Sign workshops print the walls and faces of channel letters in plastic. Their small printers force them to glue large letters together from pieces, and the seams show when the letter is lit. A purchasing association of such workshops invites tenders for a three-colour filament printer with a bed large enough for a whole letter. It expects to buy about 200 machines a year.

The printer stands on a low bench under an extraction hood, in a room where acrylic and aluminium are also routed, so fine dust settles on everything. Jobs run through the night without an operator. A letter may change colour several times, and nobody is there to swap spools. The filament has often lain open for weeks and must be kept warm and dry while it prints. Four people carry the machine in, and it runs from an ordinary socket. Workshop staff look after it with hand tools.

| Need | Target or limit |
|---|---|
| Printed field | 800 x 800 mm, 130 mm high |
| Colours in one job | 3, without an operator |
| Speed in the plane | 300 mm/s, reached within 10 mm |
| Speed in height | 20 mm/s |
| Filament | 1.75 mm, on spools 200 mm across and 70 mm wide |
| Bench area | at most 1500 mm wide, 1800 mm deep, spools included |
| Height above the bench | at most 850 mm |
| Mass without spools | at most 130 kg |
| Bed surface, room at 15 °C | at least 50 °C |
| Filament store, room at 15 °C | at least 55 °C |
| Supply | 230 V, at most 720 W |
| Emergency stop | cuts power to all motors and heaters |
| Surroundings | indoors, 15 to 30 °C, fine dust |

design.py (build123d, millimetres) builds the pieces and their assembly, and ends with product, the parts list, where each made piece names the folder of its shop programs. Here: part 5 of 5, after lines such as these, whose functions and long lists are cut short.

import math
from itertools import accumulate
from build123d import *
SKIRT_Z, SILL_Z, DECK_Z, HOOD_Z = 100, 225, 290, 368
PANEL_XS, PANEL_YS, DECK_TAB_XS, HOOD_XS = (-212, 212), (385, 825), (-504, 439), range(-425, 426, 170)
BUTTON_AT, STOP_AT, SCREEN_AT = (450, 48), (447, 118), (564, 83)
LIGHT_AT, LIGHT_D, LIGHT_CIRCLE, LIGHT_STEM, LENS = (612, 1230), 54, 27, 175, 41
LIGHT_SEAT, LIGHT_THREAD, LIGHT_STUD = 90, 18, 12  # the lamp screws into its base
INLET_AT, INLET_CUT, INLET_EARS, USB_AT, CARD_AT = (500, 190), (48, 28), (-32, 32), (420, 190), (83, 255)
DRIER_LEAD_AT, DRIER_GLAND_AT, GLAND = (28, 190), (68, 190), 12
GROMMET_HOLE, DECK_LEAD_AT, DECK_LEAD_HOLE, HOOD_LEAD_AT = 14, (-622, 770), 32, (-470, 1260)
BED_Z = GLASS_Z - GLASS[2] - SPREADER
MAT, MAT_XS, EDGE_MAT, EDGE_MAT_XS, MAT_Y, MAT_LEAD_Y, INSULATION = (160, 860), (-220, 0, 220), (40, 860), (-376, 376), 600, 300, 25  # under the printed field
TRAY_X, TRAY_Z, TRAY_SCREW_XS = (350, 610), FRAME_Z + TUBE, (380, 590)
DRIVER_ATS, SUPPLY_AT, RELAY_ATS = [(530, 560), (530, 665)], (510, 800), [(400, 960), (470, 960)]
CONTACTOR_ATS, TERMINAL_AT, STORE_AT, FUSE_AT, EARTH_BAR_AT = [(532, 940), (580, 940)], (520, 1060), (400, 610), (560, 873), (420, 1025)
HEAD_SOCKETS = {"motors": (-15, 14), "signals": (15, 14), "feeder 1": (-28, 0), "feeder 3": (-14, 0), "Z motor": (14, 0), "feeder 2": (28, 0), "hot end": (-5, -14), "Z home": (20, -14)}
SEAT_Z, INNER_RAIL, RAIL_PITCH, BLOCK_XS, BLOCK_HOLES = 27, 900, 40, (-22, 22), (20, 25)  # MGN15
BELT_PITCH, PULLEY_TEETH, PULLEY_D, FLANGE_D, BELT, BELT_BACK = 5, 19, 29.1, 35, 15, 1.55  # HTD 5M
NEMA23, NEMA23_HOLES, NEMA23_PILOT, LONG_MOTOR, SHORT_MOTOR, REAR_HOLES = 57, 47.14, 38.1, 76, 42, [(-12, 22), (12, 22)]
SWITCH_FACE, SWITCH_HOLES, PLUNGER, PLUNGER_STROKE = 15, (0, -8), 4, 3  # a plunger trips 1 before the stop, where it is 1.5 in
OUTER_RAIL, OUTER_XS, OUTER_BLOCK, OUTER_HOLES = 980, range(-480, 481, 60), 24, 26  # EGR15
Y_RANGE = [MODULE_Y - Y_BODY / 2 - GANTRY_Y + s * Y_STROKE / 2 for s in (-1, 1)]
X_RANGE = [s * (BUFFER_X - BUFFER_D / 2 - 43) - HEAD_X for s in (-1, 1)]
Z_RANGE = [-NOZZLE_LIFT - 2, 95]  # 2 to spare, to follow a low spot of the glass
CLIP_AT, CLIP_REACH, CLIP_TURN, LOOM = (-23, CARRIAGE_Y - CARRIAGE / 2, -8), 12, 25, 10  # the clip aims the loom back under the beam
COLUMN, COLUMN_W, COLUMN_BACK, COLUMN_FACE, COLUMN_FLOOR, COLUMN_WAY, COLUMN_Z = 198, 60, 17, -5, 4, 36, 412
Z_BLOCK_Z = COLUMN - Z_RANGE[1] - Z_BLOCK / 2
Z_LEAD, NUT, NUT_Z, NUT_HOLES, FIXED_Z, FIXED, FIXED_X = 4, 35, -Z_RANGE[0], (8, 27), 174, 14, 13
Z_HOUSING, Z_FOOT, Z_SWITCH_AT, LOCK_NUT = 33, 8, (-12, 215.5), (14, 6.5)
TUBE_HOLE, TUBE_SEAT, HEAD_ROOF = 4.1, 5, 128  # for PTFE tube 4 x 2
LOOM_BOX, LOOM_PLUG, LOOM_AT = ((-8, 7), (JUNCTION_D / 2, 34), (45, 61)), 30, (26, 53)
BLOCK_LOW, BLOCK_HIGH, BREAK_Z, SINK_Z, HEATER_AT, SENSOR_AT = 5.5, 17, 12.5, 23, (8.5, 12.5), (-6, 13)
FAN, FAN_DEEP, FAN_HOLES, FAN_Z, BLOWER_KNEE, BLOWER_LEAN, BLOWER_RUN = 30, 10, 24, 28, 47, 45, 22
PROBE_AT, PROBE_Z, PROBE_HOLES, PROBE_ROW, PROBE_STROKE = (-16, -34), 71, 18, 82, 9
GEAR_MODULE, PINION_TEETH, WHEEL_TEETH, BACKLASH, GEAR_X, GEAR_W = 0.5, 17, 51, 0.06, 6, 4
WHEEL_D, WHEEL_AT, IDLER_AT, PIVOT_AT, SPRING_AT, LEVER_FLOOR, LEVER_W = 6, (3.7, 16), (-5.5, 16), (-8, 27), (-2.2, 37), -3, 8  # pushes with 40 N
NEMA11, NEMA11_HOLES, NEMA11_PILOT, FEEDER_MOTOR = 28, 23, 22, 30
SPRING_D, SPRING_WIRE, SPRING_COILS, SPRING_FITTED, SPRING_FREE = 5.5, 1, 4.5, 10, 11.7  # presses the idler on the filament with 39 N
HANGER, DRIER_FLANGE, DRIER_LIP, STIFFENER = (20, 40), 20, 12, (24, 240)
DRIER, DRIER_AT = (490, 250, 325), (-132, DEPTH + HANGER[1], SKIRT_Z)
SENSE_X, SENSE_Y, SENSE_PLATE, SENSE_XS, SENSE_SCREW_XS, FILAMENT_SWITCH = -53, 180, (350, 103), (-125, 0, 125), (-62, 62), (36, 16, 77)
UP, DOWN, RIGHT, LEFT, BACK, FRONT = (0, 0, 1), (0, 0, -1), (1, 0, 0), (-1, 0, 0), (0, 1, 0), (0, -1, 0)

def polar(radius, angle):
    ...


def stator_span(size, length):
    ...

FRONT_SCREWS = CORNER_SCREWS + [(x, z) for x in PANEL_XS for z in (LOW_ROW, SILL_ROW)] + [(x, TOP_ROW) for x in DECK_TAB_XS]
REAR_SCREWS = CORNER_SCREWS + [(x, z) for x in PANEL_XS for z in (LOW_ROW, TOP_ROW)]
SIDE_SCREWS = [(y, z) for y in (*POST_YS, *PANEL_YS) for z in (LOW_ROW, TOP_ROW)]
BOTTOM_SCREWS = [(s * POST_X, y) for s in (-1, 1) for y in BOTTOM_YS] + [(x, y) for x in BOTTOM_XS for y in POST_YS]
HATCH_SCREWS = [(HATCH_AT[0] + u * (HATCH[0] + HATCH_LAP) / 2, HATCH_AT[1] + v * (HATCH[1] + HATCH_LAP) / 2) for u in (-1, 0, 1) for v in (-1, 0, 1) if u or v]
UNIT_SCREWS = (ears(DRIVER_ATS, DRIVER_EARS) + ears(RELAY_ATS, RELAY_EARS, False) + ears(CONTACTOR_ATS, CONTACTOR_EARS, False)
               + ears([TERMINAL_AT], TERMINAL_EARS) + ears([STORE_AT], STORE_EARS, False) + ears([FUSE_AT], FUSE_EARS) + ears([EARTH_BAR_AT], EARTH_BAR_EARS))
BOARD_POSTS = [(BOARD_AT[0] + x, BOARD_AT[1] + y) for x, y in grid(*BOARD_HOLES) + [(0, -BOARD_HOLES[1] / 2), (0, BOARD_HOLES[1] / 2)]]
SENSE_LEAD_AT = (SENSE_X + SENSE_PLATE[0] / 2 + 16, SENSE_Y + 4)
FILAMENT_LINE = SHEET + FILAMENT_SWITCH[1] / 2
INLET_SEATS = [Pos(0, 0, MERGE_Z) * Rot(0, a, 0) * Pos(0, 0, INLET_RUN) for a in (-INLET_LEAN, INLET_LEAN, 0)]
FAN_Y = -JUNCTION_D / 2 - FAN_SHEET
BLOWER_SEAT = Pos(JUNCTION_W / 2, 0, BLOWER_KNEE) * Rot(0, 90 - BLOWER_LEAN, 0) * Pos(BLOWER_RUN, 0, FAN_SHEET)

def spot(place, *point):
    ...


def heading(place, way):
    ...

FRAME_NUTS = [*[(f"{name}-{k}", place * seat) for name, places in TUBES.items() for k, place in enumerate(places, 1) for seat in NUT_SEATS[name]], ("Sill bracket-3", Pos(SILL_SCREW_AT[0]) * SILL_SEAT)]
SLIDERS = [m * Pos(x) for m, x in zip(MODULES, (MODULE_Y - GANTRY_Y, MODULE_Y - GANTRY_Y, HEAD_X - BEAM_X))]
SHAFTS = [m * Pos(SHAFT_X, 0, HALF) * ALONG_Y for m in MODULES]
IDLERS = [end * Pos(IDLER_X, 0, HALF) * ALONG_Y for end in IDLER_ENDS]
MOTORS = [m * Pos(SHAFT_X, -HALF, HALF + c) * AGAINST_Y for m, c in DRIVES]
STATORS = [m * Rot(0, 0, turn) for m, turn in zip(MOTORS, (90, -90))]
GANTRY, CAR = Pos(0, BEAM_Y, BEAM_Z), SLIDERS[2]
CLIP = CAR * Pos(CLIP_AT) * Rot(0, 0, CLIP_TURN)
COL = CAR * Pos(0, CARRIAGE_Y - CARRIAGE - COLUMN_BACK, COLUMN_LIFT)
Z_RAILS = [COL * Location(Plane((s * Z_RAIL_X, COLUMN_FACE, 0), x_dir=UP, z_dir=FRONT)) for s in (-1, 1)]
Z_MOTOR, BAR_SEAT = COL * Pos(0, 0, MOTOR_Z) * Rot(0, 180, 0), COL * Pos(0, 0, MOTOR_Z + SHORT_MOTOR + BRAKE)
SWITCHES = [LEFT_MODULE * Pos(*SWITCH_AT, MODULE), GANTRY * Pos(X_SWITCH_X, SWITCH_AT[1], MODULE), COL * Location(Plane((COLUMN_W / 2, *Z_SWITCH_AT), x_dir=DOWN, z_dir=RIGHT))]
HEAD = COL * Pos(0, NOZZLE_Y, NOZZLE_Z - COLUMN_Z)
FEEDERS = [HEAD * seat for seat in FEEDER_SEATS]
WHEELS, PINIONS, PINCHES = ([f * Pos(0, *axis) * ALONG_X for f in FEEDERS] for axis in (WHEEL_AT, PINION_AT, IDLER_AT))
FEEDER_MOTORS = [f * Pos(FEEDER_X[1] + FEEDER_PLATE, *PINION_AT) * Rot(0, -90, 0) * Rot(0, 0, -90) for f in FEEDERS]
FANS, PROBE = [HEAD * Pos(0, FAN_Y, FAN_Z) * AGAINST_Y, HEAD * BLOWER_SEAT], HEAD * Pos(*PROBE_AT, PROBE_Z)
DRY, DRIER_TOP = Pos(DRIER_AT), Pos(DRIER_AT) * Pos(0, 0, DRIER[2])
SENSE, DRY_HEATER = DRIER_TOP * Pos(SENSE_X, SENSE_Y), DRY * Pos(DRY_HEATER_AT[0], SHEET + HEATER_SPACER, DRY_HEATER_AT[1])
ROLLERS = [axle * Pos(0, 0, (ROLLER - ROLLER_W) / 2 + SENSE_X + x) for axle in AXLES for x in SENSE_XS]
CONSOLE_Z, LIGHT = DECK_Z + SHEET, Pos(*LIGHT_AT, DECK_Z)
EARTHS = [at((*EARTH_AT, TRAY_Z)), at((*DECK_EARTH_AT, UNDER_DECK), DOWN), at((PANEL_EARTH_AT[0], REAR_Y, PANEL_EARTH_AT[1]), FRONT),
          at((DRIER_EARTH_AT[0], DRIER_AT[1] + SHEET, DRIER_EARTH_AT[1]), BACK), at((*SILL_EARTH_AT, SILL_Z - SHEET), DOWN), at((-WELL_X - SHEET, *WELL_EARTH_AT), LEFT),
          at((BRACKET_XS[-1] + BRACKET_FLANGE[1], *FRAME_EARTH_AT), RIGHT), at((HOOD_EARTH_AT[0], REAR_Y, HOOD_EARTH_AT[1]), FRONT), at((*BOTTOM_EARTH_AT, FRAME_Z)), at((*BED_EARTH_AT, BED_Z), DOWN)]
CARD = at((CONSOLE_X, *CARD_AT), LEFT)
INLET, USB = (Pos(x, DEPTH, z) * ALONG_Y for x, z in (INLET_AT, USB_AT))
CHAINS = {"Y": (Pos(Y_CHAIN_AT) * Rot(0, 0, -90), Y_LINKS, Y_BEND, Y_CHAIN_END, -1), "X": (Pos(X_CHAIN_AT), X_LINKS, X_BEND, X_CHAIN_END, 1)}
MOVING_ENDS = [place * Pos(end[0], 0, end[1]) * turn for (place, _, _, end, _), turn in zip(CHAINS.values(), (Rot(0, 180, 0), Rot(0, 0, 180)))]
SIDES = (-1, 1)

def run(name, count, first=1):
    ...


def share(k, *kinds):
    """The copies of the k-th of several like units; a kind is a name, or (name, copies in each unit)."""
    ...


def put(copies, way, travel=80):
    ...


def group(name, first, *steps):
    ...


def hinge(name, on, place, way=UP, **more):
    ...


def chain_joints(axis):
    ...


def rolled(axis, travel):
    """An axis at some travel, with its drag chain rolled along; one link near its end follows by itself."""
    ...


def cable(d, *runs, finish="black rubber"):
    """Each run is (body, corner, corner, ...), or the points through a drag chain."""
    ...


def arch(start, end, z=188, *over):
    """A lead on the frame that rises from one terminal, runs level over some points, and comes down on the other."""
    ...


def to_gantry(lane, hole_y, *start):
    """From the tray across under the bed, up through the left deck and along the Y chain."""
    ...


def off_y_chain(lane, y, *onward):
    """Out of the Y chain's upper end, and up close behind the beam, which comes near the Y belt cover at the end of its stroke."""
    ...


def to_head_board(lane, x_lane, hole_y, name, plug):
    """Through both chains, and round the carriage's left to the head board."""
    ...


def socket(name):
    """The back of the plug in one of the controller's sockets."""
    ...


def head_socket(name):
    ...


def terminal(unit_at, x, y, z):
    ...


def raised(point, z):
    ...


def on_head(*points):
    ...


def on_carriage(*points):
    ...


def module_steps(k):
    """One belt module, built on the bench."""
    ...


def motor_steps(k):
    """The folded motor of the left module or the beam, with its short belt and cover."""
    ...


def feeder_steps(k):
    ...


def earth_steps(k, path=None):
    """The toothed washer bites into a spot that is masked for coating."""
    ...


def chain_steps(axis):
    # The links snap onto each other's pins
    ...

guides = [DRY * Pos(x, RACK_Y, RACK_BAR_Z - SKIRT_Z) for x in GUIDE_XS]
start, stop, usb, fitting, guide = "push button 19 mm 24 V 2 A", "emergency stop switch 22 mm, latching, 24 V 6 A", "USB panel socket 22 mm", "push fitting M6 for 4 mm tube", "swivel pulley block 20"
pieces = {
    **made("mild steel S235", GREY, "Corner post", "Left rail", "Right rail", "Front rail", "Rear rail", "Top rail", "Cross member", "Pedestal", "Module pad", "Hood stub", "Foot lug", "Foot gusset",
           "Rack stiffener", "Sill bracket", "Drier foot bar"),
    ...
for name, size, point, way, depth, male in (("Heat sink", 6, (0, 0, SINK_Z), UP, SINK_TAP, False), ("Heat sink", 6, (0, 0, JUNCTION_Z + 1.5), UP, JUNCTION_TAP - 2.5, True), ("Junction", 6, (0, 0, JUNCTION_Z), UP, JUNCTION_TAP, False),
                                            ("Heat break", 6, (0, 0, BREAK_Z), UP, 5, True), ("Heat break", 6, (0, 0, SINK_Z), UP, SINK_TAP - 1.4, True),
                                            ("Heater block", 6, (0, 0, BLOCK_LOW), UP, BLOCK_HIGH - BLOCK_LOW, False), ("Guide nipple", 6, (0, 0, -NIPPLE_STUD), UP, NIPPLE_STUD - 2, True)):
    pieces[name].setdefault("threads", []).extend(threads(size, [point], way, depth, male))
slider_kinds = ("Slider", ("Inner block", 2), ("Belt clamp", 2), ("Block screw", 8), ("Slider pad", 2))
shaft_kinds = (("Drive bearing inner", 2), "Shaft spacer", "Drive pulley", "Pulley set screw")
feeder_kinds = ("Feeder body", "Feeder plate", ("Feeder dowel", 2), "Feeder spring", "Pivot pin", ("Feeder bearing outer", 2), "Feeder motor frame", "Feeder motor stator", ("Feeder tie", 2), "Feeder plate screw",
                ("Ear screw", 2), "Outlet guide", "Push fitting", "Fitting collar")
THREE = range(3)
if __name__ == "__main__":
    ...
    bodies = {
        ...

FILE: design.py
        "carriage": [*share(2, *slider_kinds, "Home switch", ("Switch screw", 2)), "X moving chain end-1", *share(1, ("Moving end screw", 2)),
                     *share(0, "Outer block", "Carriage top", "Carriage front", ("Carriage screw", 4), ("Carriage edge screw", 3), ("Outer block screw", 4), "Chain arm", ("Arm screw", 2), ("Arm nut", 2), "Head board",
                            ("Head board spacer", 4), ("Head board screw", 4), "Column", ("Column screw", 4), ("Z rail", 2), ("Z rail screw", 16), "Column foot", ("Column foot screw", 2), "Bearing block",
                            ("Bearing block screw", 2), ("Screw bearing outer", 2), "Motor housing", ("Housing screw", 2), "Z motor frame", "Z motor stator", "Z brake", ("Z motor screw", 4), "Guide bar",
                            ("Guide bar screw", 2), ("Eyelet", 4), "Loom clip", "Loom clip screw")],
        "head": [*share(0, ("Z block", 2), "Ball nut", "Slide plate", ("Slide screw", 8), ("Ball nut screw", 2), "Head spacer", "Head plate", ("Head screw", 4), "Junction", ("Junction screw", 2), "Heat sink",
                        "Heat break", "Heater block", "Nozzle", "Cartridge heater", "Thermistor", ("Block set screw", 2), "Fan plate", "Blower plate", ("Blower plate screw", 2), ("Fan", 2), ("Fan screw", 4), ("Fan nut", 4),
                        "Probe bracket", ("Probe bracket screw", 2), "Probe body", ("Probe screw", 2), "Loom socket", "Loom plug", ("Loom socket screw", 2)), *[c for k in THREE for c in share(k, *feeder_kinds)]],
        "probe": ["Probe pin-1"],
        **{f"{axis} home": share(k, "Home plunger") for k, axis in enumerate("YXZ")},
        "Y shaft": [*share(0, *shaft_kinds, "Through shaft", "Drive shaft", "Cross shaft", ("Shaft coupling", 2), "Large pulley", "Large set screw"), *share(1, *shaft_kinds)],
        "X shaft": [*share(2, *shaft_kinds), *share(1, "Drive shaft", "Large pulley", "Large set screw")],
        **{f"{axis} rotor": share(k, "Axis motor rotor", "Small pulley", "Small set screw") for k, axis in enumerate("YX")},
        **{f"{name} idler": share(k, "Idler wheel", ("Idler bearing outer", 2)) for k, name in enumerate(("left", "right", "X"))},
        "Z screw": share(0, "Ball screw", ("Screw bearing inner", 2), "Screw spacer", "Lock nut", "Z coupling", "Z motor rotor"),
        **{f"feed {k + 1}": share(k, "Drive wheel", "Feeder gear", ("Feeder bearing inner", 2)) for k in THREE},
        **{f"feed rotor {k + 1}": share(k, "Feeder motor rotor", "Feeder pinion") for k in THREE},
        **{f"lever {k + 1}": share(k, "Feeder lever", "Pinch pin", "Pinch bearing inner") for k in THREE},
        **{f"pinch {k + 1}": share(k, "Pinch bearing outer") for k in THREE},
        **{f"guide {k + 1}": share(k, "Hanging guide", "Guide sheave") for k in THREE},
        **{f"roller {k + 1}": share(k, "Roller tube") for k in range(len(ROLLERS))},
        **{f"{axis} link {k}": [f"{axis} chain link-{k}"] for axis, chain in CHAINS.items() for k in range(2, chain[1] + 1)},
    }

    tie = lambda how, copies, to: [[copy, to[k * len(to) // len(copies)], how] for k, copy in enumerate(copies)]
    shafts, tray_nuts = ["Through shaft-1", *run("Drive shaft", 2)], run("Tray nut", len(UNIT_SCREWS + BOARD_POSTS))
    mats, laggings, linings = share(0, ("Heater mat", 3), ("Edge mat", 2)), share(0, ("Insulation", 3), ("Edge insulation", 2)), share(0, "Floor lining", "Left roof lining", "Right roof lining", "Wall lining")
    joins = [
        # The frame is MAG welded. The drier's ends are spot welded into its shell, and its stiffeners and foot bar are stitch welded on.
        *[[f"Corner post-{k}", f"{rail} rail-1", "weld"] for k, rails in enumerate((("Front", "Right"), ("Right", "Rear", "Top"), ("Rear", "Left", "Top"), ("Left", "Front")), 1) for rail in rails],
        *[[member, rail, "weld"] for member in run("Cross member", 2) for rail in ("Left rail-1", "Right rail-1")],
        *tie("weld", run("Pedestal", 4), run("Cross member", 2) * 2), *tie("weld", run("Module pad", 4), run("Pedestal", 4)), *tie("weld", run("Hood stub", len(HOOD_XS)), ["Top rail-1"]),
        *tie("weld", run("Sill bracket", 4), ["Front rail-1"]),
        *tie("weld", run("Foot lug", 4), ["Front rail-1", "Left rail-1", "Front rail-1", "Right rail-1"]), *tie("weld", run("Weld nut", 4), run("Foot lug", 4)),
        *tie("weld", run("Foot gusset", 8), run("Foot lug", 4)), *tie("weld", run("Foot gusset", 8), ["Front rail-1", "Left rail-1", "Front rail-1", "Right rail-1"]),
        *tie("weld", ["Drier left end-1", "Drier right end-1", *run("Rack stiffener", 2), "Drier foot bar-1"], ["Drier shell-1"]), *tie("weld", run("Drier weld nut", 2), ["Drier foot bar-1"]),
        # Rivet nuts are upset in the tubes' walls after coating
        *[[f"Frame nut-{k}", holder, "crimp"] for k, (holder, _) in enumerate(FRAME_NUTS, 1)], *tie("crimp", run("Hanger nut", 4), ["Rear rail-1", "Top rail-1"]),
        *tie("crimp", run("Bed nut", 8), run("Cross member", 2)),
        *tie("press", run("Hatch nut", len(HATCH_SCREWS)), ["Bottom cover-1"]), *tie("press", tray_nuts, ["Tray-1"]), ["Earth stud-1", "Spreader-1", "press"],
        *tie("press", run("Arm nut", 2), ["Chain arm-1"]), *tie("press", run("Fan nut", 4), ["Fan plate-1", "Blower plate-1"]),
        *[join for name, count in (("Flange nut", 4), ("Tab nut", 2), ("Deck nut", 4)) for join in tie("press", run(name, count), ["Left deck-1", "Right deck-1"])],
        *tie("press", run("Console nut", 4), ["Right deck-1"]), *tie("press", run("Sill nut", 2) + run("Sill end nut", 2), ["Sill-1"]), *tie("press", run("Stop nut", 4), ["Sill-1", "Hood-1"]),
        *tie("press", run("Inlet nut", 2), ["Rear panel-1"]), *tie("press", run("Trough nut", 2), ["Chain trough-1"]), *tie("press", run("Shell nut", 2), ["Drier shell-1"]),
        *tie("press", run("Door nut", 2), ["Drier left end-1", "Drier right end-1"]), ["Tie nut-1", "Switch plate-1", "press"],
        *tie("glue", linings, ["Drier shell-1"]), *tie("glue", run("End lining", 2), ["Drier left end-1", "Drier right end-1"]), ["Door lining-1", "Drier door-1", "glue"],
        *tie("glue", run("Bearer", 4) + mats + laggings, ["Spreader-1"]), ["Glass-1", "Spreader-1", "rests"],
        # Inner rings are a light push fit with retaining compound
        *tie("press", run("Drive bearing outer", 6), run("Drive housing", 3)), *tie("press", run("Drive bearing inner", 6), shafts), *tie("press", run("Bearing plug", 2), run("Drive housing", 2, 2)),
        *tie("press", run("Idler bearing outer", 6), run("Idler wheel", 3)), *tie("press", run("Idler bearing inner", 6), run("Idler axle", 3)), *tie("glue", run("Slider pad", 6), run("Slider", 3)),
        *tie("clamp", run("Shaft coupling", 2), shafts[:2]), *tie("clamp", run("Shaft coupling", 2), ["Cross shaft-1"]),
        *tie("press", run("Screw bearing outer", 2), ["Bearing block-1"]), *tie("press", run("Screw bearing inner", 2), ["Ball screw-1"]),
        *tie("clamp", ["Z coupling-1"] * 2, ["Ball screw-1", "Z motor rotor-1"]), *tie("glue", run("Eyelet", 4), ["Guide bar-1"]),
        *tie("press", run("Feeder bearing outer", 6), [c for k in THREE for c in share(k, "Feeder body", "Feeder plate")]), *tie("press", run("Feeder bearing inner", 6), run("Drive wheel", 3)),
        *tie("press", run("Feeder dowel", 6), run("Feeder body", 3)),
        *[[*share(k, a, b), "press"] for k in THREE for a, b in (("Feeder gear", "Drive wheel"), ("Feeder pinion", "Feeder motor rotor"), ("Pivot pin", "Feeder body"), ("Pinch pin", "Feeder lever"),
                                                                 ("Pinch bearing inner", "Pinch pin"))],
    ]

    joints = [
        {"name": "Y", "type": "slide", "on": "frame", "moves": "gantry", "at": spot(SLIDERS[0], 0, 0, SEAT_Z + 7), "axis": BACK, "range": Y_RANGE},
        {"name": "X", "type": "slide", "on": "gantry", "moves": "carriage", "at": spot(CAR, 0, 0, SEAT_Z + 7), "axis": RIGHT, "range": X_RANGE},
        {"name": "Z", "type": "slide", "on": "carriage", "moves": "head", "at": spot(Z_RAILS[0], Z_BLOCK_Z, 0, 5), "axis": UP, "range": Z_RANGE},
        {"name": "probe", "type": "slide", "on": "head", "moves": "probe", "at": spot(PROBE, 0, 0, -30), "axis": DOWN, "range": [0, PROBE_STROKE]},
        *[{"name": f"{axis} home", "type": "slide", "on": body, "moves": f"{axis} home", "at": spot(switch, SWITCH_FACE - 2.5, 0, 3.5), "axis": heading(switch, LEFT), "range": [0, PLUNGER_STROKE]}
          for axis, body, switch in zip("YXZ", ("frame", "gantry", "carriage"), SWITCHES)],
        hinge("Y shaft", "frame", SHAFTS[0]), hinge("Y rotor", "frame", MOTORS[0], DOWN), hinge("left idler", "frame", IDLERS[0]), hinge("right idler", "frame", IDLERS[1]),
        hinge("X shaft", "gantry", SHAFTS[2]), hinge("X rotor", "gantry", MOTORS[1], DOWN), hinge("X idler", "gantry", IDLERS[2]), hinge("Z screw", "carriage", COL * Pos(0, 0, FIXED_Z)),
        *[joint for k in THREE for joint in (hinge(f"feed {k + 1}", "head", WHEELS[k]), hinge(f"feed rotor {k + 1}", "head", PINIONS[k]),
                                             hinge(f"lever {k + 1}", "head", FEEDERS[k] * Pos(0, *PIVOT_AT), LEFT, range=[0, 4]), hinge(f"pinch {k + 1}", f"lever {k + 1}", PINCHES[k]))],
        *[hinge(f"roller {k}", "frame", place) for k, place in enumerate(ROLLERS, 1)],
        *[hinge(f"guide {k + 1}", "frame", guides[k], RIGHT, slack=True) for k in THREE],
        *chain_joints("Y"), *chain_joints("X"),
    ]
    belt_ratio = 360 / (PULLEY_TEETH * BELT_PITCH)
    couples = [
        {"follows": "Y shaft", "drive": "Y", "between": ["Drive pulley-1", "Slider-1"], "belt": "Y belt-1", "ratio": -belt_ratio},
        {"follows": "X shaft", "drive": "X", "between": ["Drive pulley-3", "Slider-3"], "belt": "X belt-1", "ratio": belt_ratio},
        *[{"follows": f"{axis} rotor", "drive": f"{axis} shaft", "between": share(k, "Small pulley", "Large pulley"), "belt": f"{axis} short belt-1"} for k, axis in enumerate("YX")],
        *[{"follows": f"{name} idler", "drive": f"{axis} shaft", "between": share(k, "Idler wheel", "Drive pulley"), "belt": copy}
          for k, (name, axis, copy) in enumerate((("left", "Y", "Y belt-1"), ("right", "Y", "Y belt-2"), ("X", "X", "X belt-1")))],
        {"follows": "Z screw", "drive": "Z", "between": ["Ball screw-1", "Ball nut-1"], "ratio": -360 / Z_LEAD, "unit": True},
        *[{"follows": f"feed rotor {k + 1}", "drive": f"feed {k + 1}", "between": share(k, "Feeder pinion", "Feeder gear"), "ratio": -WHEEL_TEETH / PINION_TEETH} for k in THREE],
    ]

    order = [
        {"put": ["Corner post-1"]}, put("Front rail-1", FRONT), put("Corner post-4", LEFT), put(["Left rail-1", "Right rail-1"], UP), put(run("Corner post", 2, 2), BACK),
        put(["Rear rail-1", "Top rail-1"], BACK), put(run("Hood stub", len(HOOD_XS)), UP), put(run("Sill bracket", 4), UP), put(run("Cross member", 2), UP), put(run("Foot lug", 4), DOWN), put(run("Weld nut", 4), UP),
        put(run("Foot gusset", 8), UP, 30), put(run("Pedestal", 4), UP), put(run("Module pad", 4), UP), put(run("Hanger nut", 4), BACK, 20), put(run("Bed nut", 8), UP, 20), *earth_steps(6),
        *[put([f"Frame nut-{k}" for k, (_, seat) in enumerate(FRAME_NUTS, 1) if Vector(heading(seat, UP)) == Vector(way)], way, 20) for way in (UP, DOWN, RIGHT, LEFT, BACK, FRONT)],
        group("tray", "Tray-1", put(tray_nuts, DOWN, 20), put(run("Board spacer", 6), UP), put("Controller board-1", UP), put(run("Board screw", 6), UP),
              put(share(0, ("Stepper driver", 2), ("Heater relay", 2), ("Contactor", 2), "Terminal block", "Power loss module", "Fuse holder", "Earth bar", "Power supply"), UP),
              put(run("Unit screw", len(UNIT_SCREWS)), UP), put(run("Supply screw", 4), DOWN), *earth_steps(0)),
        {"put": ["@tray"], "path": [[-200, 0, 0], [0, 0, -150]]}, put(run("Tray screw", 4), DOWN),
        group("left deck", "Left deck-1", put(run("Flange nut", 2), RIGHT, 20), put("Tab nut-1", BACK, 20), put(run("Deck nut", 2), DOWN), put("Large grommet-1", UP)),
        group("right deck", "Right deck-1", put(run("Flange nut", 2, 3), LEFT, 20), put("Tab nut-2", BACK, 20), put(run("Deck nut", 2, 3) + run("Console nut", 4), DOWN),
              put("Grommet-3", UP), *earth_steps(1)),
        put(["@left deck"], UP, 150), *earth_steps(5, [[-12, 0, 0], [0, 100, 0], [0, 0, -200]]), put(["@right deck"], UP, 150),
        group("bed", "Spreader-1", *earth_steps(9), put(run("Bearer", 4) + mats, DOWN), put(laggings, DOWN)),
        put(run("Bed spring", 8), UP), put("@bed", UP, 200), put(run("Levelling screw", 8), UP),
        group("sill", "Sill-1", put(run("Sill nut", 2), BACK, 20), put("Sill end nut-1", RIGHT, 20), put("Sill end nut-2", LEFT, 20), put(run("Stop nut", 2), DOWN), *earth_steps(4)),
        put("@sill", UP, 150), put("Sill top screw-1", UP),
        group("console", "Console-1", put(["Screen case-1", "Screen glass-1"], DOWN), put(run("Screen screw", 4), UP), put(["Start body-1", "Start button-1"], UP), put(["Stop body-1", "Stop knob-1"], UP),
              put(["Start nut-1", "Stop body nut-1"], DOWN, 100), put("Card socket-1", LEFT), put("Card nut-1", RIGHT)),
        put("@console", UP, 150), put(run("Console screw", 4), UP), put("Sill screw-1", LEFT, 30), put("Sill screw-2", RIGHT, 30),
        # The shims are chosen with a level. The left module is the master; the right one is tightened after the beam has been run from end to end.
        put(run("Shim pack", 16), UP, 20), group("left module", "Y body-1", *module_steps(0)), put("@left module", UP, 150), put(run("Hold down screw", 8), UP),
        group("cross shaft", "Cross shaft-1", put("Shaft coupling-1", LEFT), put("Shaft coupling-2", RIGHT)), put("@cross shaft", RIGHT, 40),
        group("right module", "Y body-2", *module_steps(1)), put("@right module", RIGHT, 200), put(run("Hold down screw", 8, 9) + run("Deck screw", 16), UP),
        group("hood", "Hood-1", put(run("Stop nut", 2, 3), DOWN), put("Grommet-1", UP), *earth_steps(7)), put("@hood", UP, 200), put(run("Hood screw", len(HOOD_XS)), FRONT), *motor_steps(0),
        group("beam", "Beam body-1", *module_steps(2), *motor_steps(1), put("Beam cap-1", RIGHT), put(run("Beam cap screw", 2), DOWN, 20), put("Outer rail-1", FRONT), put(run("Outer rail screw", len(OUTER_XS)), FRONT),
              put("Outer block-1", RIGHT, 630), put(run("Riser", 2), DOWN), put(run("Beam screw", 8), DOWN), put("Cable hood-1", BACK), put(run("Cable hood screw", 2), BACK, 20),
              put("Y moving chain end-1", DOWN), put(run("Moving end screw", 2), DOWN)),
        put(run("Riser pad", 2), UP), put("@beam", UP, 150), put(run("Front riser screw", 4) + run("Rear riser screw", 4), UP, 110),
        group("trough", "Chain trough-1", put(run("Trough nut", 2), DOWN)), put("@trough", UP, 100), put(run("Trough screw", 4), BACK),
        put("Carriage front-1", FRONT), put(run("Outer block screw", 4), FRONT), put("Loom clip-1", DOWN, 30), put("Loom clip screw-1", DOWN, 30), put("Carriage top-1", UP), put(run("Carriage screw", 4) + run("Carriage edge screw", 3), UP),
        group("column", "Column-1", put(run("Z rail", 2), FRONT), put(run("Z rail screw", 16), FRONT), put(run("Z block", 2), UP, 140),
              group("screw", ["Ball screw-1", "Ball nut-1"],
                    group("fixed bearings", "Bearing block-1", put(["Screw bearing outer-1", "Screw bearing inner-1"], DOWN), put(["Screw bearing outer-2", "Screw bearing inner-2"], UP)),
                    put("@fixed bearings", UP), put("Screw spacer-1", UP), put("Lock nut-1", UP), put("Z coupling-1", UP)),
              put("@screw", UP, 240), put(run("Bearing block screw", 2), BACK),
              put("Column foot-1", DOWN), put(run("Column foot screw", 2), DOWN),
              put("Motor housing-1", UP), put(run("Housing screw", 2), UP), put(["Z motor frame-1", "Z motor stator-1", "Z motor rotor-1", "Z brake-1"], UP), put(run("Z motor screw", 4), UP),
              put("Guide bar-1", UP), put(run("Guide bar screw", 2), UP), put(run("Eyelet", 4), FRONT, 12),
              put(share(2, "Home switch", "Home plunger"), RIGHT), put(share(2, ("Switch screw", 2)), RIGHT)),
        # The ball nut is wound up, out of the way of the column's screws.
        put("@column", FRONT), {**put(run("Column screw", 4), FRONT), "aside": {"Ball nut-1": [0, 0, 40]}}, put("Slide plate-1", FRONT), put(run("Slide screw", 8) + run("Ball nut screw", 2), FRONT),
        # Each PTFE tube is pushed down through the head plate into the junction, capped with its outlet guide, and shut in by its feeder.
        group("head", "Head plate-1",
              group("hot end", "Junction-1", put(["Loom socket-1", "Loom plug-1"], BACK), put(run("Loom socket screw", 2), BACK), put("Heat sink-1", DOWN), put("Heat break-1", DOWN),
                    put("Heater block-1", DOWN), put("Nozzle-1", DOWN), put(["Cartridge heater-1", "Thermistor-1"], RIGHT), put(run("Block set screw", 2), DOWN),
                    group("blower plate", "Blower plate-1", put(run("Fan nut", 2, 3), heading(FANS[1], DOWN), 10)), put("@blower plate", RIGHT), put(run("Blower plate screw", 2), RIGHT),
                    put("Fan-2", heading(FANS[1], UP)), put(run("Fan screw", 2, 3), heading(FANS[1], UP), 20)),
              group("fan plate", "Fan plate-1", put(run("Fan nut", 2), BACK, 10)), put("@fan plate", BACK), put("@hot end", BACK), put(run("Junction screw", 2), BACK), put("Fan-1", FRONT), put(run("Fan screw", 2), FRONT),
              put("Probe bracket-1", FRONT), put(run("Probe bracket screw", 2), FRONT), put(["Probe body-1", "Probe pin-1"], FRONT), put(run("Probe screw", 2), UP, 20),
              *[step for k in THREE for step in feeder_steps(k)]),
        put("Head spacer-1", FRONT), put("@head", FRONT), put(run("Head screw", 4), FRONT),
        put(run("Head board spacer", 4), UP), put("Head board-1", UP, 40), put(run("Head board screw", 4), UP, 40),
        group("chain arm", "Chain arm-1", put(run("Arm nut", 2), DOWN, 10)), put("@chain arm", UP), put(run("Arm screw", 2), UP),
        put(share(0, "Y fixed chain end", "X fixed chain end", "X moving chain end"), UP), put(run("Fixed end screw", 4) + run("Moving end screw", 2, 3), UP), *chain_steps("Y"), *chain_steps("X"),
        put("Light base-1", UP), put(run("Light screw", 3), UP), put(["Light body-1", "Green lens-1", "Amber lens-1", "Red lens-1", "Light cap-1"], UP),
        put(run("Glass stop", 2), UP, 30), put(run("Stop screw", 4), UP, 30),
        put("Front panel-1", FRONT), put(run("Front screw", len(FRONT_SCREWS)), FRONT),
        *[step for k, way in enumerate((LEFT, RIGHT)) for step in (put(share(k, "Side panel"), way), put(share(k, ("Side screw", len(SIDE_SCREWS))), way))],
        group("rear panel", "Rear panel-1", put(run("Inlet nut", 2), FRONT), put(["Mains inlet-1", "USB socket-1", "Large grommet-2"], BACK), put(run("Inlet screw", 2), BACK), put("USB nut-1", FRONT),
              put("Gland-1", FRONT), put("Gland nut-1", BACK), *earth_steps(2)),
        put("@rear panel", BACK), put(run("Rear screw", len(REAR_SCREWS)), BACK),
        group("bottom cover", "Bottom cover-1", put(run("Hatch nut", len(HATCH_SCREWS)), UP, 10), *earth_steps(8)), put("@bottom cover", DOWN), put(run("Bottom screw", len(BOTTOM_SCREWS)), DOWN, 40),
        put("Hatch-1", DOWN), put(run("Hatch screw", len(HATCH_SCREWS)), DOWN, 40),
        *[step for k in range(4) for step in (group(f"foot {k}", share(k, "Foot pad", "Foot stud"), put(share(k, "Foot nut"), UP)), put(f"@foot {k}", DOWN))],
        group("drier", "Drier shell-1", put(run("Shell nut", 2), DOWN), {"put": run("Rack stiffener", 2), "path": [[0, 0, -30], [0, 270, 0]]},
              *[step for k, (name, way) in enumerate((("left", LEFT), ("right", RIGHT)))
                for step in (group(f"drier {name} end", f"Drier {name} end-1", put(share(k, "Door nut"), FRONT, 20)), put(f"@drier {name} end", way))],
              put("Drier foot bar-1", DOWN), put(run("Drier weld nut", 2), DOWN),
              *earth_steps(3), put("Large grommet-3", FRONT), put("Grommet-2", UP), put("Gland-2", BACK), put("Gland nut-2", FRONT), put(run("Rack foot", 2), UP), put(run("Rack foot screw", 4), DOWN, 20),
              {"put": linings[:1], "path": [[0, 0, 20], [0, 270, 0]]}, {"put": linings[1:3], "path": [[0, 0, -20], [0, 270, 0]]}, put(linings[3:], BACK, 270),
              put(run("Heater spacer", 2), BACK, 270), put("Drier heater-1", BACK, 270), put(run("Drier heater screw", 2), FRONT),
              group("switch plate", "Switch plate-1", put(run("Filament switch", 3), BACK), put(run("Filament switch screw", 6), FRONT), put("Tie nut-1", BACK), put("Tie screw-1", FRONT),
                    put(run("Guide nipple", 3), UP), *[put([f"Push fitting-{4 + k}", f"Nipple collar-{1 + k}"], UP) for k in THREE]),
              put("@switch plate", UP), put(run("Switch plate screw", 2), UP),
              group("rack", "Rack bar-1", *[put(share(k, "Hanging guide", "Guide sheave"), RIGHT, 300) for k in THREE], put("Rack post-1", LEFT), put("Rack post-2", RIGHT), put(run("Bar set screw", 2), UP)),
              put("@rack", UP), put(run("Post set screw", 2), FRONT)),
        put(run("Hanger", 2), BACK), put("@drier", BACK), put(run("Hanger screw", 4), BACK),
        *[step for k in (0, 1) for step in (group(f"drier foot {k}", share(k, "Drier foot"), put(share(k, "Drier foot nut"), UP)), put(f"@drier foot {k}", DOWN))],
        *[{"put": share(k, "End lining"), "path": [[-20 * s, 0, 0], [0, 270, 0]]} for k, s in enumerate(SIDES)],
        *[put(share(k, "Roller axle", ("Roller tube", 3)), BACK, 300) for k in (0, 1)], put(run("Roller screw", 2), LEFT), put(run("Roller screw", 2, 3), RIGHT),
        group("door", "Drier door-1", put("Door lining-1", FRONT)), {"put": ["@door"], "path": [[0, 0, DRIER_LIP], [0, 80, 0]]}, put(run("Thumb screw", 2), BACK),
        {"put": ["Glass-1"], "path": [[0, 0, 10], [0, -1200, 0]]},
    ]

    STEPS, LETTER = 96, (200, 220)
    show = [{"move": {"probe": PROBE_STROKE, "Z": -30}, "seconds": 0.6}, {"move": {"probe": 0, "Z": -36}, "seconds": 0.4}]
    for k in range(1, STEPS + 1):
        across, along = polar(1, 360 * k / STEPS - 90)
        fed = {f"feed {j + 1}": 24 * min(max(k - j * STEPS / 3, 0), STEPS / 3) for j in THREE}
        show.append({"move": {**rolled("X", LETTER[0] * across), **rolled("Y", LETTER[1] * (1 + along)), **fed}, "seconds": 0.05, "steady": True})
    show += [{"move": {"Z": 90}, "seconds": 1}, {"light": True, "seconds": 0.3}]

    # Supply rails
    #   230 V, 3.1 A   mains inlet (fuse, switch, filter) > terminal block > power supply, power loss module and contactors.
    #   Earth          mains inlet > stud on the rear panel > earth bar, with a way each for the studs on tray, both decks, drier, sill, frame, hood, bottom cover and bed.
    #   24 V, 8.3 A    power supply > power loss module > controller (logic, switches, stack light, contactor coils).
    #   24 V drives    power supply > both contactors > both stepper drivers (4.2 A peak, about 1 A each from the supply). The controller's drive rail (Z and feeder drivers,
    #                  Z brake, cartridge heater, head fans, 3.3 A) goes out to another pole of each contactor, and back through a fuse of 4 A.
    #   5 V, 3.3 V     converters on the controller > screen, probe, processor, thermistors, filament switches.
    # The contactors are in series, and the stop switch lies in the lead of their coils: it cuts every motor and heater. Their mirror contacts come back in the coils' leads,
    # and lie in series with the start button. The steppers run open loop, with no encoder. The Z brake is released only while the Z driver is on.
    #   Y motor 3 A    stepper driver 2, through the hood                     X motor 3 A    stepper driver 1, through the Y chain
    #   Z motor 1 A with its brake, feeder motors 0.67 A   drivers on the controller, socket "head motors", both chains, head board
    #   cartridge heater 2.1 A, thermistor, two fans, probe, Z switch   socket "head signals", both chains, head board
    #                  In the loom and its plug the heater has two cores and two poles each way.
    #   X and Y switches, bed and drier thermistors, filament switches, screen, start, stop, light and USB each have a socket of their name. The card socket extends the screen's slot.
    # Each cable holds all the cores of its load. It is tied to the tray and at both ends of a chain; the ties are left out
    GREEN, WHITE, GREY_LEAD = "#7fae2c rubber", "white plastic", "#9a9ca0 rubber"
    way_out = lambda k: terminal(TERMINAL_AT, 12 * k - 30, -7, 18)
    supply_out = lambda y: terminal(SUPPLY_AT, -84, y, 14)
    earth_way = lambda k: terminal(EARTH_BAR_AT, 8 * k - 36, 0, 12)
    earth_wire = lambda k, z, *over: cable(2.5, ("frame", earth_way(k), raised(earth_way(k), z), *over, lugs[k]), finish=GREEN)
    mat_patch = lambda x: (x, MAT_Y + MAT_LEAD_Y, BED_Z - 11.5)
    drier_hole = lambda x, z, hole=DRIER_LEAD_AT: [(hole[0] + x, y, hole[1] + z) for y in (1100, DRIER_AT[1] + 50)]
    to_heater = lambda *hole: [*drier_hole(*hole), raised(drier_hole(*hole)[1], spot(DRY_HEATER, 0, 0, -30)[2])]
    stator_plugs = [spot(s, 0, NEMA23 / 2 + 4, stator_span(NEMA23, LONG_MOTOR)[0] + 5) for s in STATORS]
    z_plug = spot(Z_MOTOR, -6, NEMA23 / 2 + 2.5, stator_span(NEMA23, SHORT_MOTOR)[0] + 5)
    feeder_plugs = [[spot(m, 0, NEMA11 / 2 + out, stator_span(NEMA11, FEEDER_MOTOR)[0] + 5) for out in (4, 8)] for m in FEEDER_MOTORS]
    sense_plugs = [spot(SENSE, x, -10, 19) for x in SENSE_XS]
    lugs = [spot(e, 0, 5, 1.3) for e in EARTHS]
    sense_hole, inlet_earth = spot(DRIER_TOP, *SENSE_LEAD_AT, 0), spot(INLET, 12, 0, -45)
    through_clip = lambda along: spot(CLIP, along, CLIP_REACH, -LOOM / 2 - 1)
    cables = [
        cable(7, ("frame", spot(INLET, 0, 0, -45), (INLET_AT[0], TERMINAL_AT[1] + 7, INLET_AT[1]), terminal(TERMINAL_AT, -20, 7, 18))),
        cable(2.5, ("frame", inlet_earth, (inlet_earth[0], 1205, inlet_earth[2]), (lugs[2][0], 1205, lugs[2][2]), lugs[2]), finish=GREEN),
        *[earth_wire(k, z, raised(lugs[k], z)) for k, z in ((0, 172), (1, 185), (4, 188), (8, 188), (9, 188))],
        earth_wire(2, 188, (lugs[2][0], 1090, 188)), earth_wire(3, 186, *drier_hole(6, -6), (lugs[3][0], DRIER_AT[1] + 50, lugs[3][2])),
        earth_wire(5, 188, (-505, 400, 188), (-505, 400, lugs[5][2]), (-505, *lugs[5][1:])), earth_wire(6, 188, (lugs[6][0] + 20, *lugs[6][1:])),
        earth_wire(7, 189, *[(lugs[7][0], y, z) for y, z in ((1210, 189), (1210, 305), (1255, 305), (1255, lugs[7][2]))]),
        cable(5, arch(way_out(1), supply_out(32), 186, (435, 1020))),
        cable(4, arch(way_out(2), terminal(STORE_AT, -10, 32, 30), 195, (498, 1000), (498, 900), (400, 880))),
        cable(5, arch(way_out(4), terminal(CONTACTOR_ATS[1], -10, 25, 62), 226)),
        # Heaters, stepper drivers and drive rail each pass from one contactor to the other
        *[cable(5, arch(*[terminal(place, 0, y, 62) for place in CONTACTOR_ATS], 226), finish=finish) for y, finish in ((10, "black rubber"), (0, "#b02020 rubber"), (-10, "#b02020 rubber"))],
        *[cable(4, ("frame", terminal(CONTACTOR_ATS[0], -22.5, 12 + 18 * k, 48), raised(terminal(relay, 10, 22, 0), TRAY_Z + 48), terminal(relay, 10, 22, 28))) for k, relay in enumerate(RELAY_ATS)],
        *[cable(4, ("frame", start := terminal(RELAY_ATS[0], -10, 22 - 6 * k, 28), raised(start, 187), raised(mat_patch(x), 187), mat_patch(x))) for k, x in enumerate(MAT_XS + EDGE_MAT_XS)],
        cable(5, ("frame", start := terminal(RELAY_ATS[1], -10, 22, 28), raised(start, 192), *to_heater(0, 0, DRIER_GLAND_AT))),
        cable(5, arch(supply_out(-32), terminal(STORE_AT, 10, 32, 30), 192), finish="#b02020 rubber"),
        cable(5, arch(terminal(STORE_AT, -10, -32, 30), socket("supply"), 192), finish="#b02020 rubber"),
        cable(3, arch(terminal(STORE_AT, 10, -32, 30), socket("mains loss"), 185), finish=GREY_LEAD),
        cable(5, ("frame", supply_out(-10), raised(supply_out(-10), 190), (480, 860, 190), (480, CONTACTOR_ATS[0][1] - 15, 190), terminal(CONTACTOR_ATS[0], -22.5, -15, 49)), finish="#b02020 rubber"),
        *[cable(5, arch(terminal(CONTACTOR_ATS[1], 8 * k - 8, -25, 62), end, 226), finish="#b02020 rubber") for k, end in enumerate([terminal(FUSE_AT, 10, -4, 22), *[terminal(d, 10 * k, 28, 34) for k, d in enumerate(DRIVER_ATS, 1)]])],
        cable(5, arch(terminal(FUSE_AT, -10, 0, 22), socket("drive rail"), 200), finish="#b02020 rubber"),
        *[cable(3, arch(socket("coil"), terminal(place, 16, -25, 62), 220), finish=GREY_LEAD) for place in CONTACTOR_ATS],
        *[cable(4, arch(socket(f"{axis} driver"), terminal(d, 20 + 15 * k, -28, 34), 194), finish=GREY_LEAD) for k, (axis, d) in enumerate(zip("XY", DRIVER_ATS))],
        *[cable(3, arch(socket("relays"), terminal(relay, 0, -22, 28), 184, (460, 560), (460, 890)), finish=GREY_LEAD) for relay in RELAY_ATS],
        cable(3, ("frame", socket("bed"), raised(socket("bed"), 180), (300, 400, 180), raised(mat_patch(8), 180), mat_patch(8)), finish=WHITE),
        cable(3, ("frame", socket("drier"), raised(socket("drier"), 176), (300, 450, 186), *to_heater(2, -3)), finish=WHITE),
        cable(4, ("frame", socket("USB"), raised(socket("USB"), 189), (USB_AT[0] + 25, 700, 189), (USB_AT[0], 1190, 189), spot(USB, 0, 0, -24))),
        cable(4, ("frame", socket("light"), raised(socket("light"), 192), (LIGHT_AT[0], 560, 192), (*LIGHT_AT, 192), spot(LIGHT, 0, 0, LIGHT_SEAT + 10))),
        *[cable(4, ("frame", socket(name), raised(socket(name), 190), (lane, 345, 190), (lane, 215, 190), (*place, low), (*place, top)), finish=GREY_LEAD)
          for name, lane, place, low, top in (("screen", 575, SCREEN_AT, 215, DECK_Z - 14), ("start", 500, BUTTON_AT, 188, CONSOLE_Z - 30), ("stop", 508, STOP_AT, 188, CONSOLE_Z - 45))],
        cable(3, ("frame", spot(CARD, 0, 0, -24), (SCREEN_AT[0] - 50, *CARD_AT), (SCREEN_AT[0] - 50, CARD_AT[0], DECK_Z - 14)), finish=GREY_LEAD),

        cable(6, ("frame", start := terminal(DRIVER_ATS[1], -50, 20, 24), (330, start[1], start[2]), (-380, 1080, 189), (HOOD_LEAD_AT[0] + 1.7, 1100, 189), (HOOD_LEAD_AT[0] + 1.7, HOOD_LEAD_AT[1] - 53, 186),
                  (HOOD_LEAD_AT[0] + 1.7, HOOD_LEAD_AT[1] - 53, 304), (HOOD_LEAD_AT[0] + 1.7, HOOD_LEAD_AT[1], 304), (HOOD_LEAD_AT[0] + 1.7, HOOD_LEAD_AT[1], stator_plugs[0][2]), stator_plugs[0])),
        cable(3, ("frame", socket("Y home"), raised(socket("Y home"), 172), (300, 480, 172), (-400, 1070, 189), (HOOD_LEAD_AT[0] - 3.2, 1090, 189), (HOOD_LEAD_AT[0] - 3.2, HOOD_LEAD_AT[1] - 50, 189),
                  (HOOD_LEAD_AT[0] - 3.2, HOOD_LEAD_AT[1] - 50, 300), (HOOD_LEAD_AT[0] - 3.2, HOOD_LEAD_AT[1], 300), (HOOD_LEAD_AT[0] - 3.2, HOOD_LEAD_AT[1], 385), spot(SWITCHES[0], -45, 0, 12),
                  spot(SWITCHES[0], -25, 0, 3.5), spot(SWITCHES[0], -12, 0, 3.5))),

        cable(6, *to_gantry(-13, 0, start := terminal(DRIVER_ATS[0], -50, -15, 24), (330, start[1], start[2] + 5)),
              off_y_chain(-13, 450, (-545, 450, 445), (-545, *stator_plugs[1][1:]), stator_plugs[1])),
        cable(3, *to_gantry(14, 1, socket("X home"), raised(socket("X home"), 176), (300, 380, 176)),
              off_y_chain(14, 446, (-555, 446, 476), spot(SWITCHES[1], -50, 0, 6), spot(SWITCHES[1], -12, 0, 3.5))),
        cable(9, *to_head_board(-4, 5, 7, "head motors", head_socket("motors"))),
        cable(8, *to_head_board(6, -5, -3, "head signals", head_socket("signals"))),

        cable(4, ("carriage", head_socket("Z motor"), raised(head_socket("Z motor"), 560), *on_carriage((30, 36, 200), (30, 31, z_plug[2] - COLUMN_Z)), z_plug)),
        cable(3, ("carriage", head_socket("Z home"), *on_carriage((HEAD_SOCKETS["Z home"][0], 40, 170), (34, 24, Z_SWITCH_AT[1] + 6)), spot(SWITCHES[2], -6, 6, 3.5))),
        # The left feeder's lead is 215 long between its plugs, and so keeps its slack with the nozzle on the glass.
        *[cable(4, ("carriage", head_socket(f"feeder {k + 1}"), *on_carriage((HEAD_SOCKETS[f"feeder {k + 1}"][0], 54, top), apex)), ("head", *feeder_plugs[k][::-1]), finish=finish)
          for k, (top, apex, finish) in enumerate(((140, (-78, 28, 122), "black rubber"), (138, (72, 22, 120), GREY_LEAD), (140, (-48, 18, 134), "black rubber")))],
        # The loom has a free loop 215 long between its clip and its plug. The clip is on the far side and turned, so that the loop is wide and keeps clear of the right module.
        cable(LOOM, ("carriage", head_socket("hot end"), *on_carriage((-5, 40, 135), (-74, 18, 135)), through_clip(-56), through_clip(35), *on_carriage((40, 48, -27))),
              on_head((84, 54, 73), (73, *LOOM_AT), (LOOM_BOX[0][1] + LOOM_PLUG, *LOOM_AT))),
        *[cable(1.4, on_head((x + side, y, LOOM_BOX[2][0]), (x + side, y, 34), *[(u, v, w + side) for u, v, w in way])) for side in (-0.75, 0.75) for x, y, way in (
            (3, 24, [(16, 16, 24), (18, *HEATER_AT), (8, *HEATER_AT)]), (3, 18, [(16, 14, 26), (22, *SENSOR_AT), (8, *SENSOR_AT)]),
            (-4, 18, [(-26, 14, 30), (-26, FAN_Y - 5, FAN_Z), (-FAN / 2, FAN_Y - 5, FAN_Z)]), (3, 30, [spot(BLOWER_SEAT, 0, 28, 5), spot(BLOWER_SEAT, 0, FAN / 2, 5)]),
            (-4, 26, [(-46, 14, 40), (-46, PROBE_AT[1], 58), (PROBE_AT[0] - 10, PROBE_AT[1], 60)]))],
        # PTFE tubes 4 x 2, chamfered at their mouths, lead the filament from each outlet guide to the junction. The middle one is straight; the others bend 16 degrees at R100.
        *[cable(4, ("head", spot(feeder, 0, 0, TUBE_SEAT), spot(feeder, 0, 0, -57)), on_head(spot(inlet, 0, 0, 0), spot(inlet, 0, 0, -TUBE_SEAT)), finish=WHITE) for feeder, inlet in zip(FEEDERS, INLET_SEATS)],

        *[cable(2.5, ("frame", a, (a[0] + 6, a[1] - 14, a[2] - 6), (b[0] - 6, b[1] - 14, b[2] - 6), b)) for a, b in zip(sense_plugs, sense_plugs[1:])],
        cable(4, ("frame", spot(SENSE, SENSE_XS[2] + FILAMENT_SWITCH[0] / 2, FILAMENT_LINE, 70), raised(sense_hole, 495), raised(sense_hole, 395), (sense_hole[0] + 4, DRIER_AT[1] + 50, 395),
                  (sense_hole[0] + 4, DRIER_AT[1] + 50, 230), *drier_hole(-6, 0)[::-1], (300, 520, 186), raised(socket("filament"), 186), socket("filament")), finish=WHITE),
    ]

    product = {
        "name": "Three-colour gantry letter printer 800", "yearly": 200, "pieces": pieces, "bodies": bodies, "joins": joins, "joints": joints, "couples": couples,
        "stops": [*[{"joint": "Y", "at": end, "between": pair} for end, pair in zip(Y_RANGE, (["Slider pad-2", "Idler housing-1"], ["Slider pad-1", "Drive housing-1"]))],
                  *[{"joint": "X", "at": end, "between": [f"Inner block-{5 + k}", f"Rail buffer-{1 + k}"]} for k, end in enumerate(X_RANGE)],
                  {"joint": "Z", "at": Z_RANGE[0], "between": ["Ball nut-1", "Column foot-1"]}, {"joint": "Z", "at": Z_RANGE[1], "between": ["Z block-1", "Motor housing-1"]},
                  *[{"joint": "probe", "at": end, "between": ["Probe pin-1", "Probe body-1"]} for end in (0, PROBE_STROKE)],
                  *[{"joint": f"{axis} home", "at": end, "between": share(k, "Home plunger", "Home switch")} for k, axis in enumerate("YXZ") for end in (0, PLUNGER_STROKE)],
                  *[{"joint": f"lever {k + 1}", "at": 0, "between": share(k, "Feeder lever", "Feeder body")} for k in THREE]],
        "followers": [{"joint": f"{axis} home", "between": [f"Home plunger-{k}", cam], "toward": -1} for k, (axis, cam) in enumerate(zip("YXZ", ("Slider-1", "Slider-3", "Z block-2")), 1)],
        "loops": [{"between": [f"{axis} link {CHAINS[axis][1]}", body], "at": spot(end, 0, 0, 0), "axis": heading(end, BACK)} for axis, body, end in zip("YX", ("gantry", "carriage"), MOVING_ENDS)],
        "springs": [{"copy": f"Feeder spring-{k + 1}", "from": ["head", spot(FEEDERS[k], 0, *SPRING_AT)], "to": [f"lever {k + 1}", spot(FEEDERS[k], 0, SPRING_AT[0] - SPRING_FITTED, SPRING_AT[1])]} for k in THREE],
        "drives": [*[{"joint": axis, "by": share(k, "Axis motor stator", "Axis motor rotor"), "rated": 130, "peak": 250, "speed": 300} for k, axis in enumerate("YX")],
                   {"joint": "Z", "by": ["Z motor stator-1", "Z motor rotor-1"], "rated": 400, "peak": 750, "speed": 20},
                   *[{"joint": f"feed {k + 1}", "by": share(k, "Feeder motor stator", "Feeder motor rotor"), "rated": 0.12, "peak": 0.17, "speed": 720} for k in THREE],
                   {"joint": "probe", "by": ["Probe body-1", "Probe pin-1"], "rated": 0.2, "peak": 0.5, "speed": 100}],
        "tools": [{"on": "Nozzle-1", "at": spot(HEAD, 0, 0, 0), "payload_kg": 0.5}],
        "cables": cables, "order": order, "show": show,
        "spec": {"size": [1310, 1580, 755], "grams": 118000, "volts": 230, "watts": 720, "hot": {"Cartridge heater-1": 270, **{mat: 80 for mat in mats}, "Drier heater-1": 70, "Heater relay-1": 45, "Heater relay-2": 35}},
    }
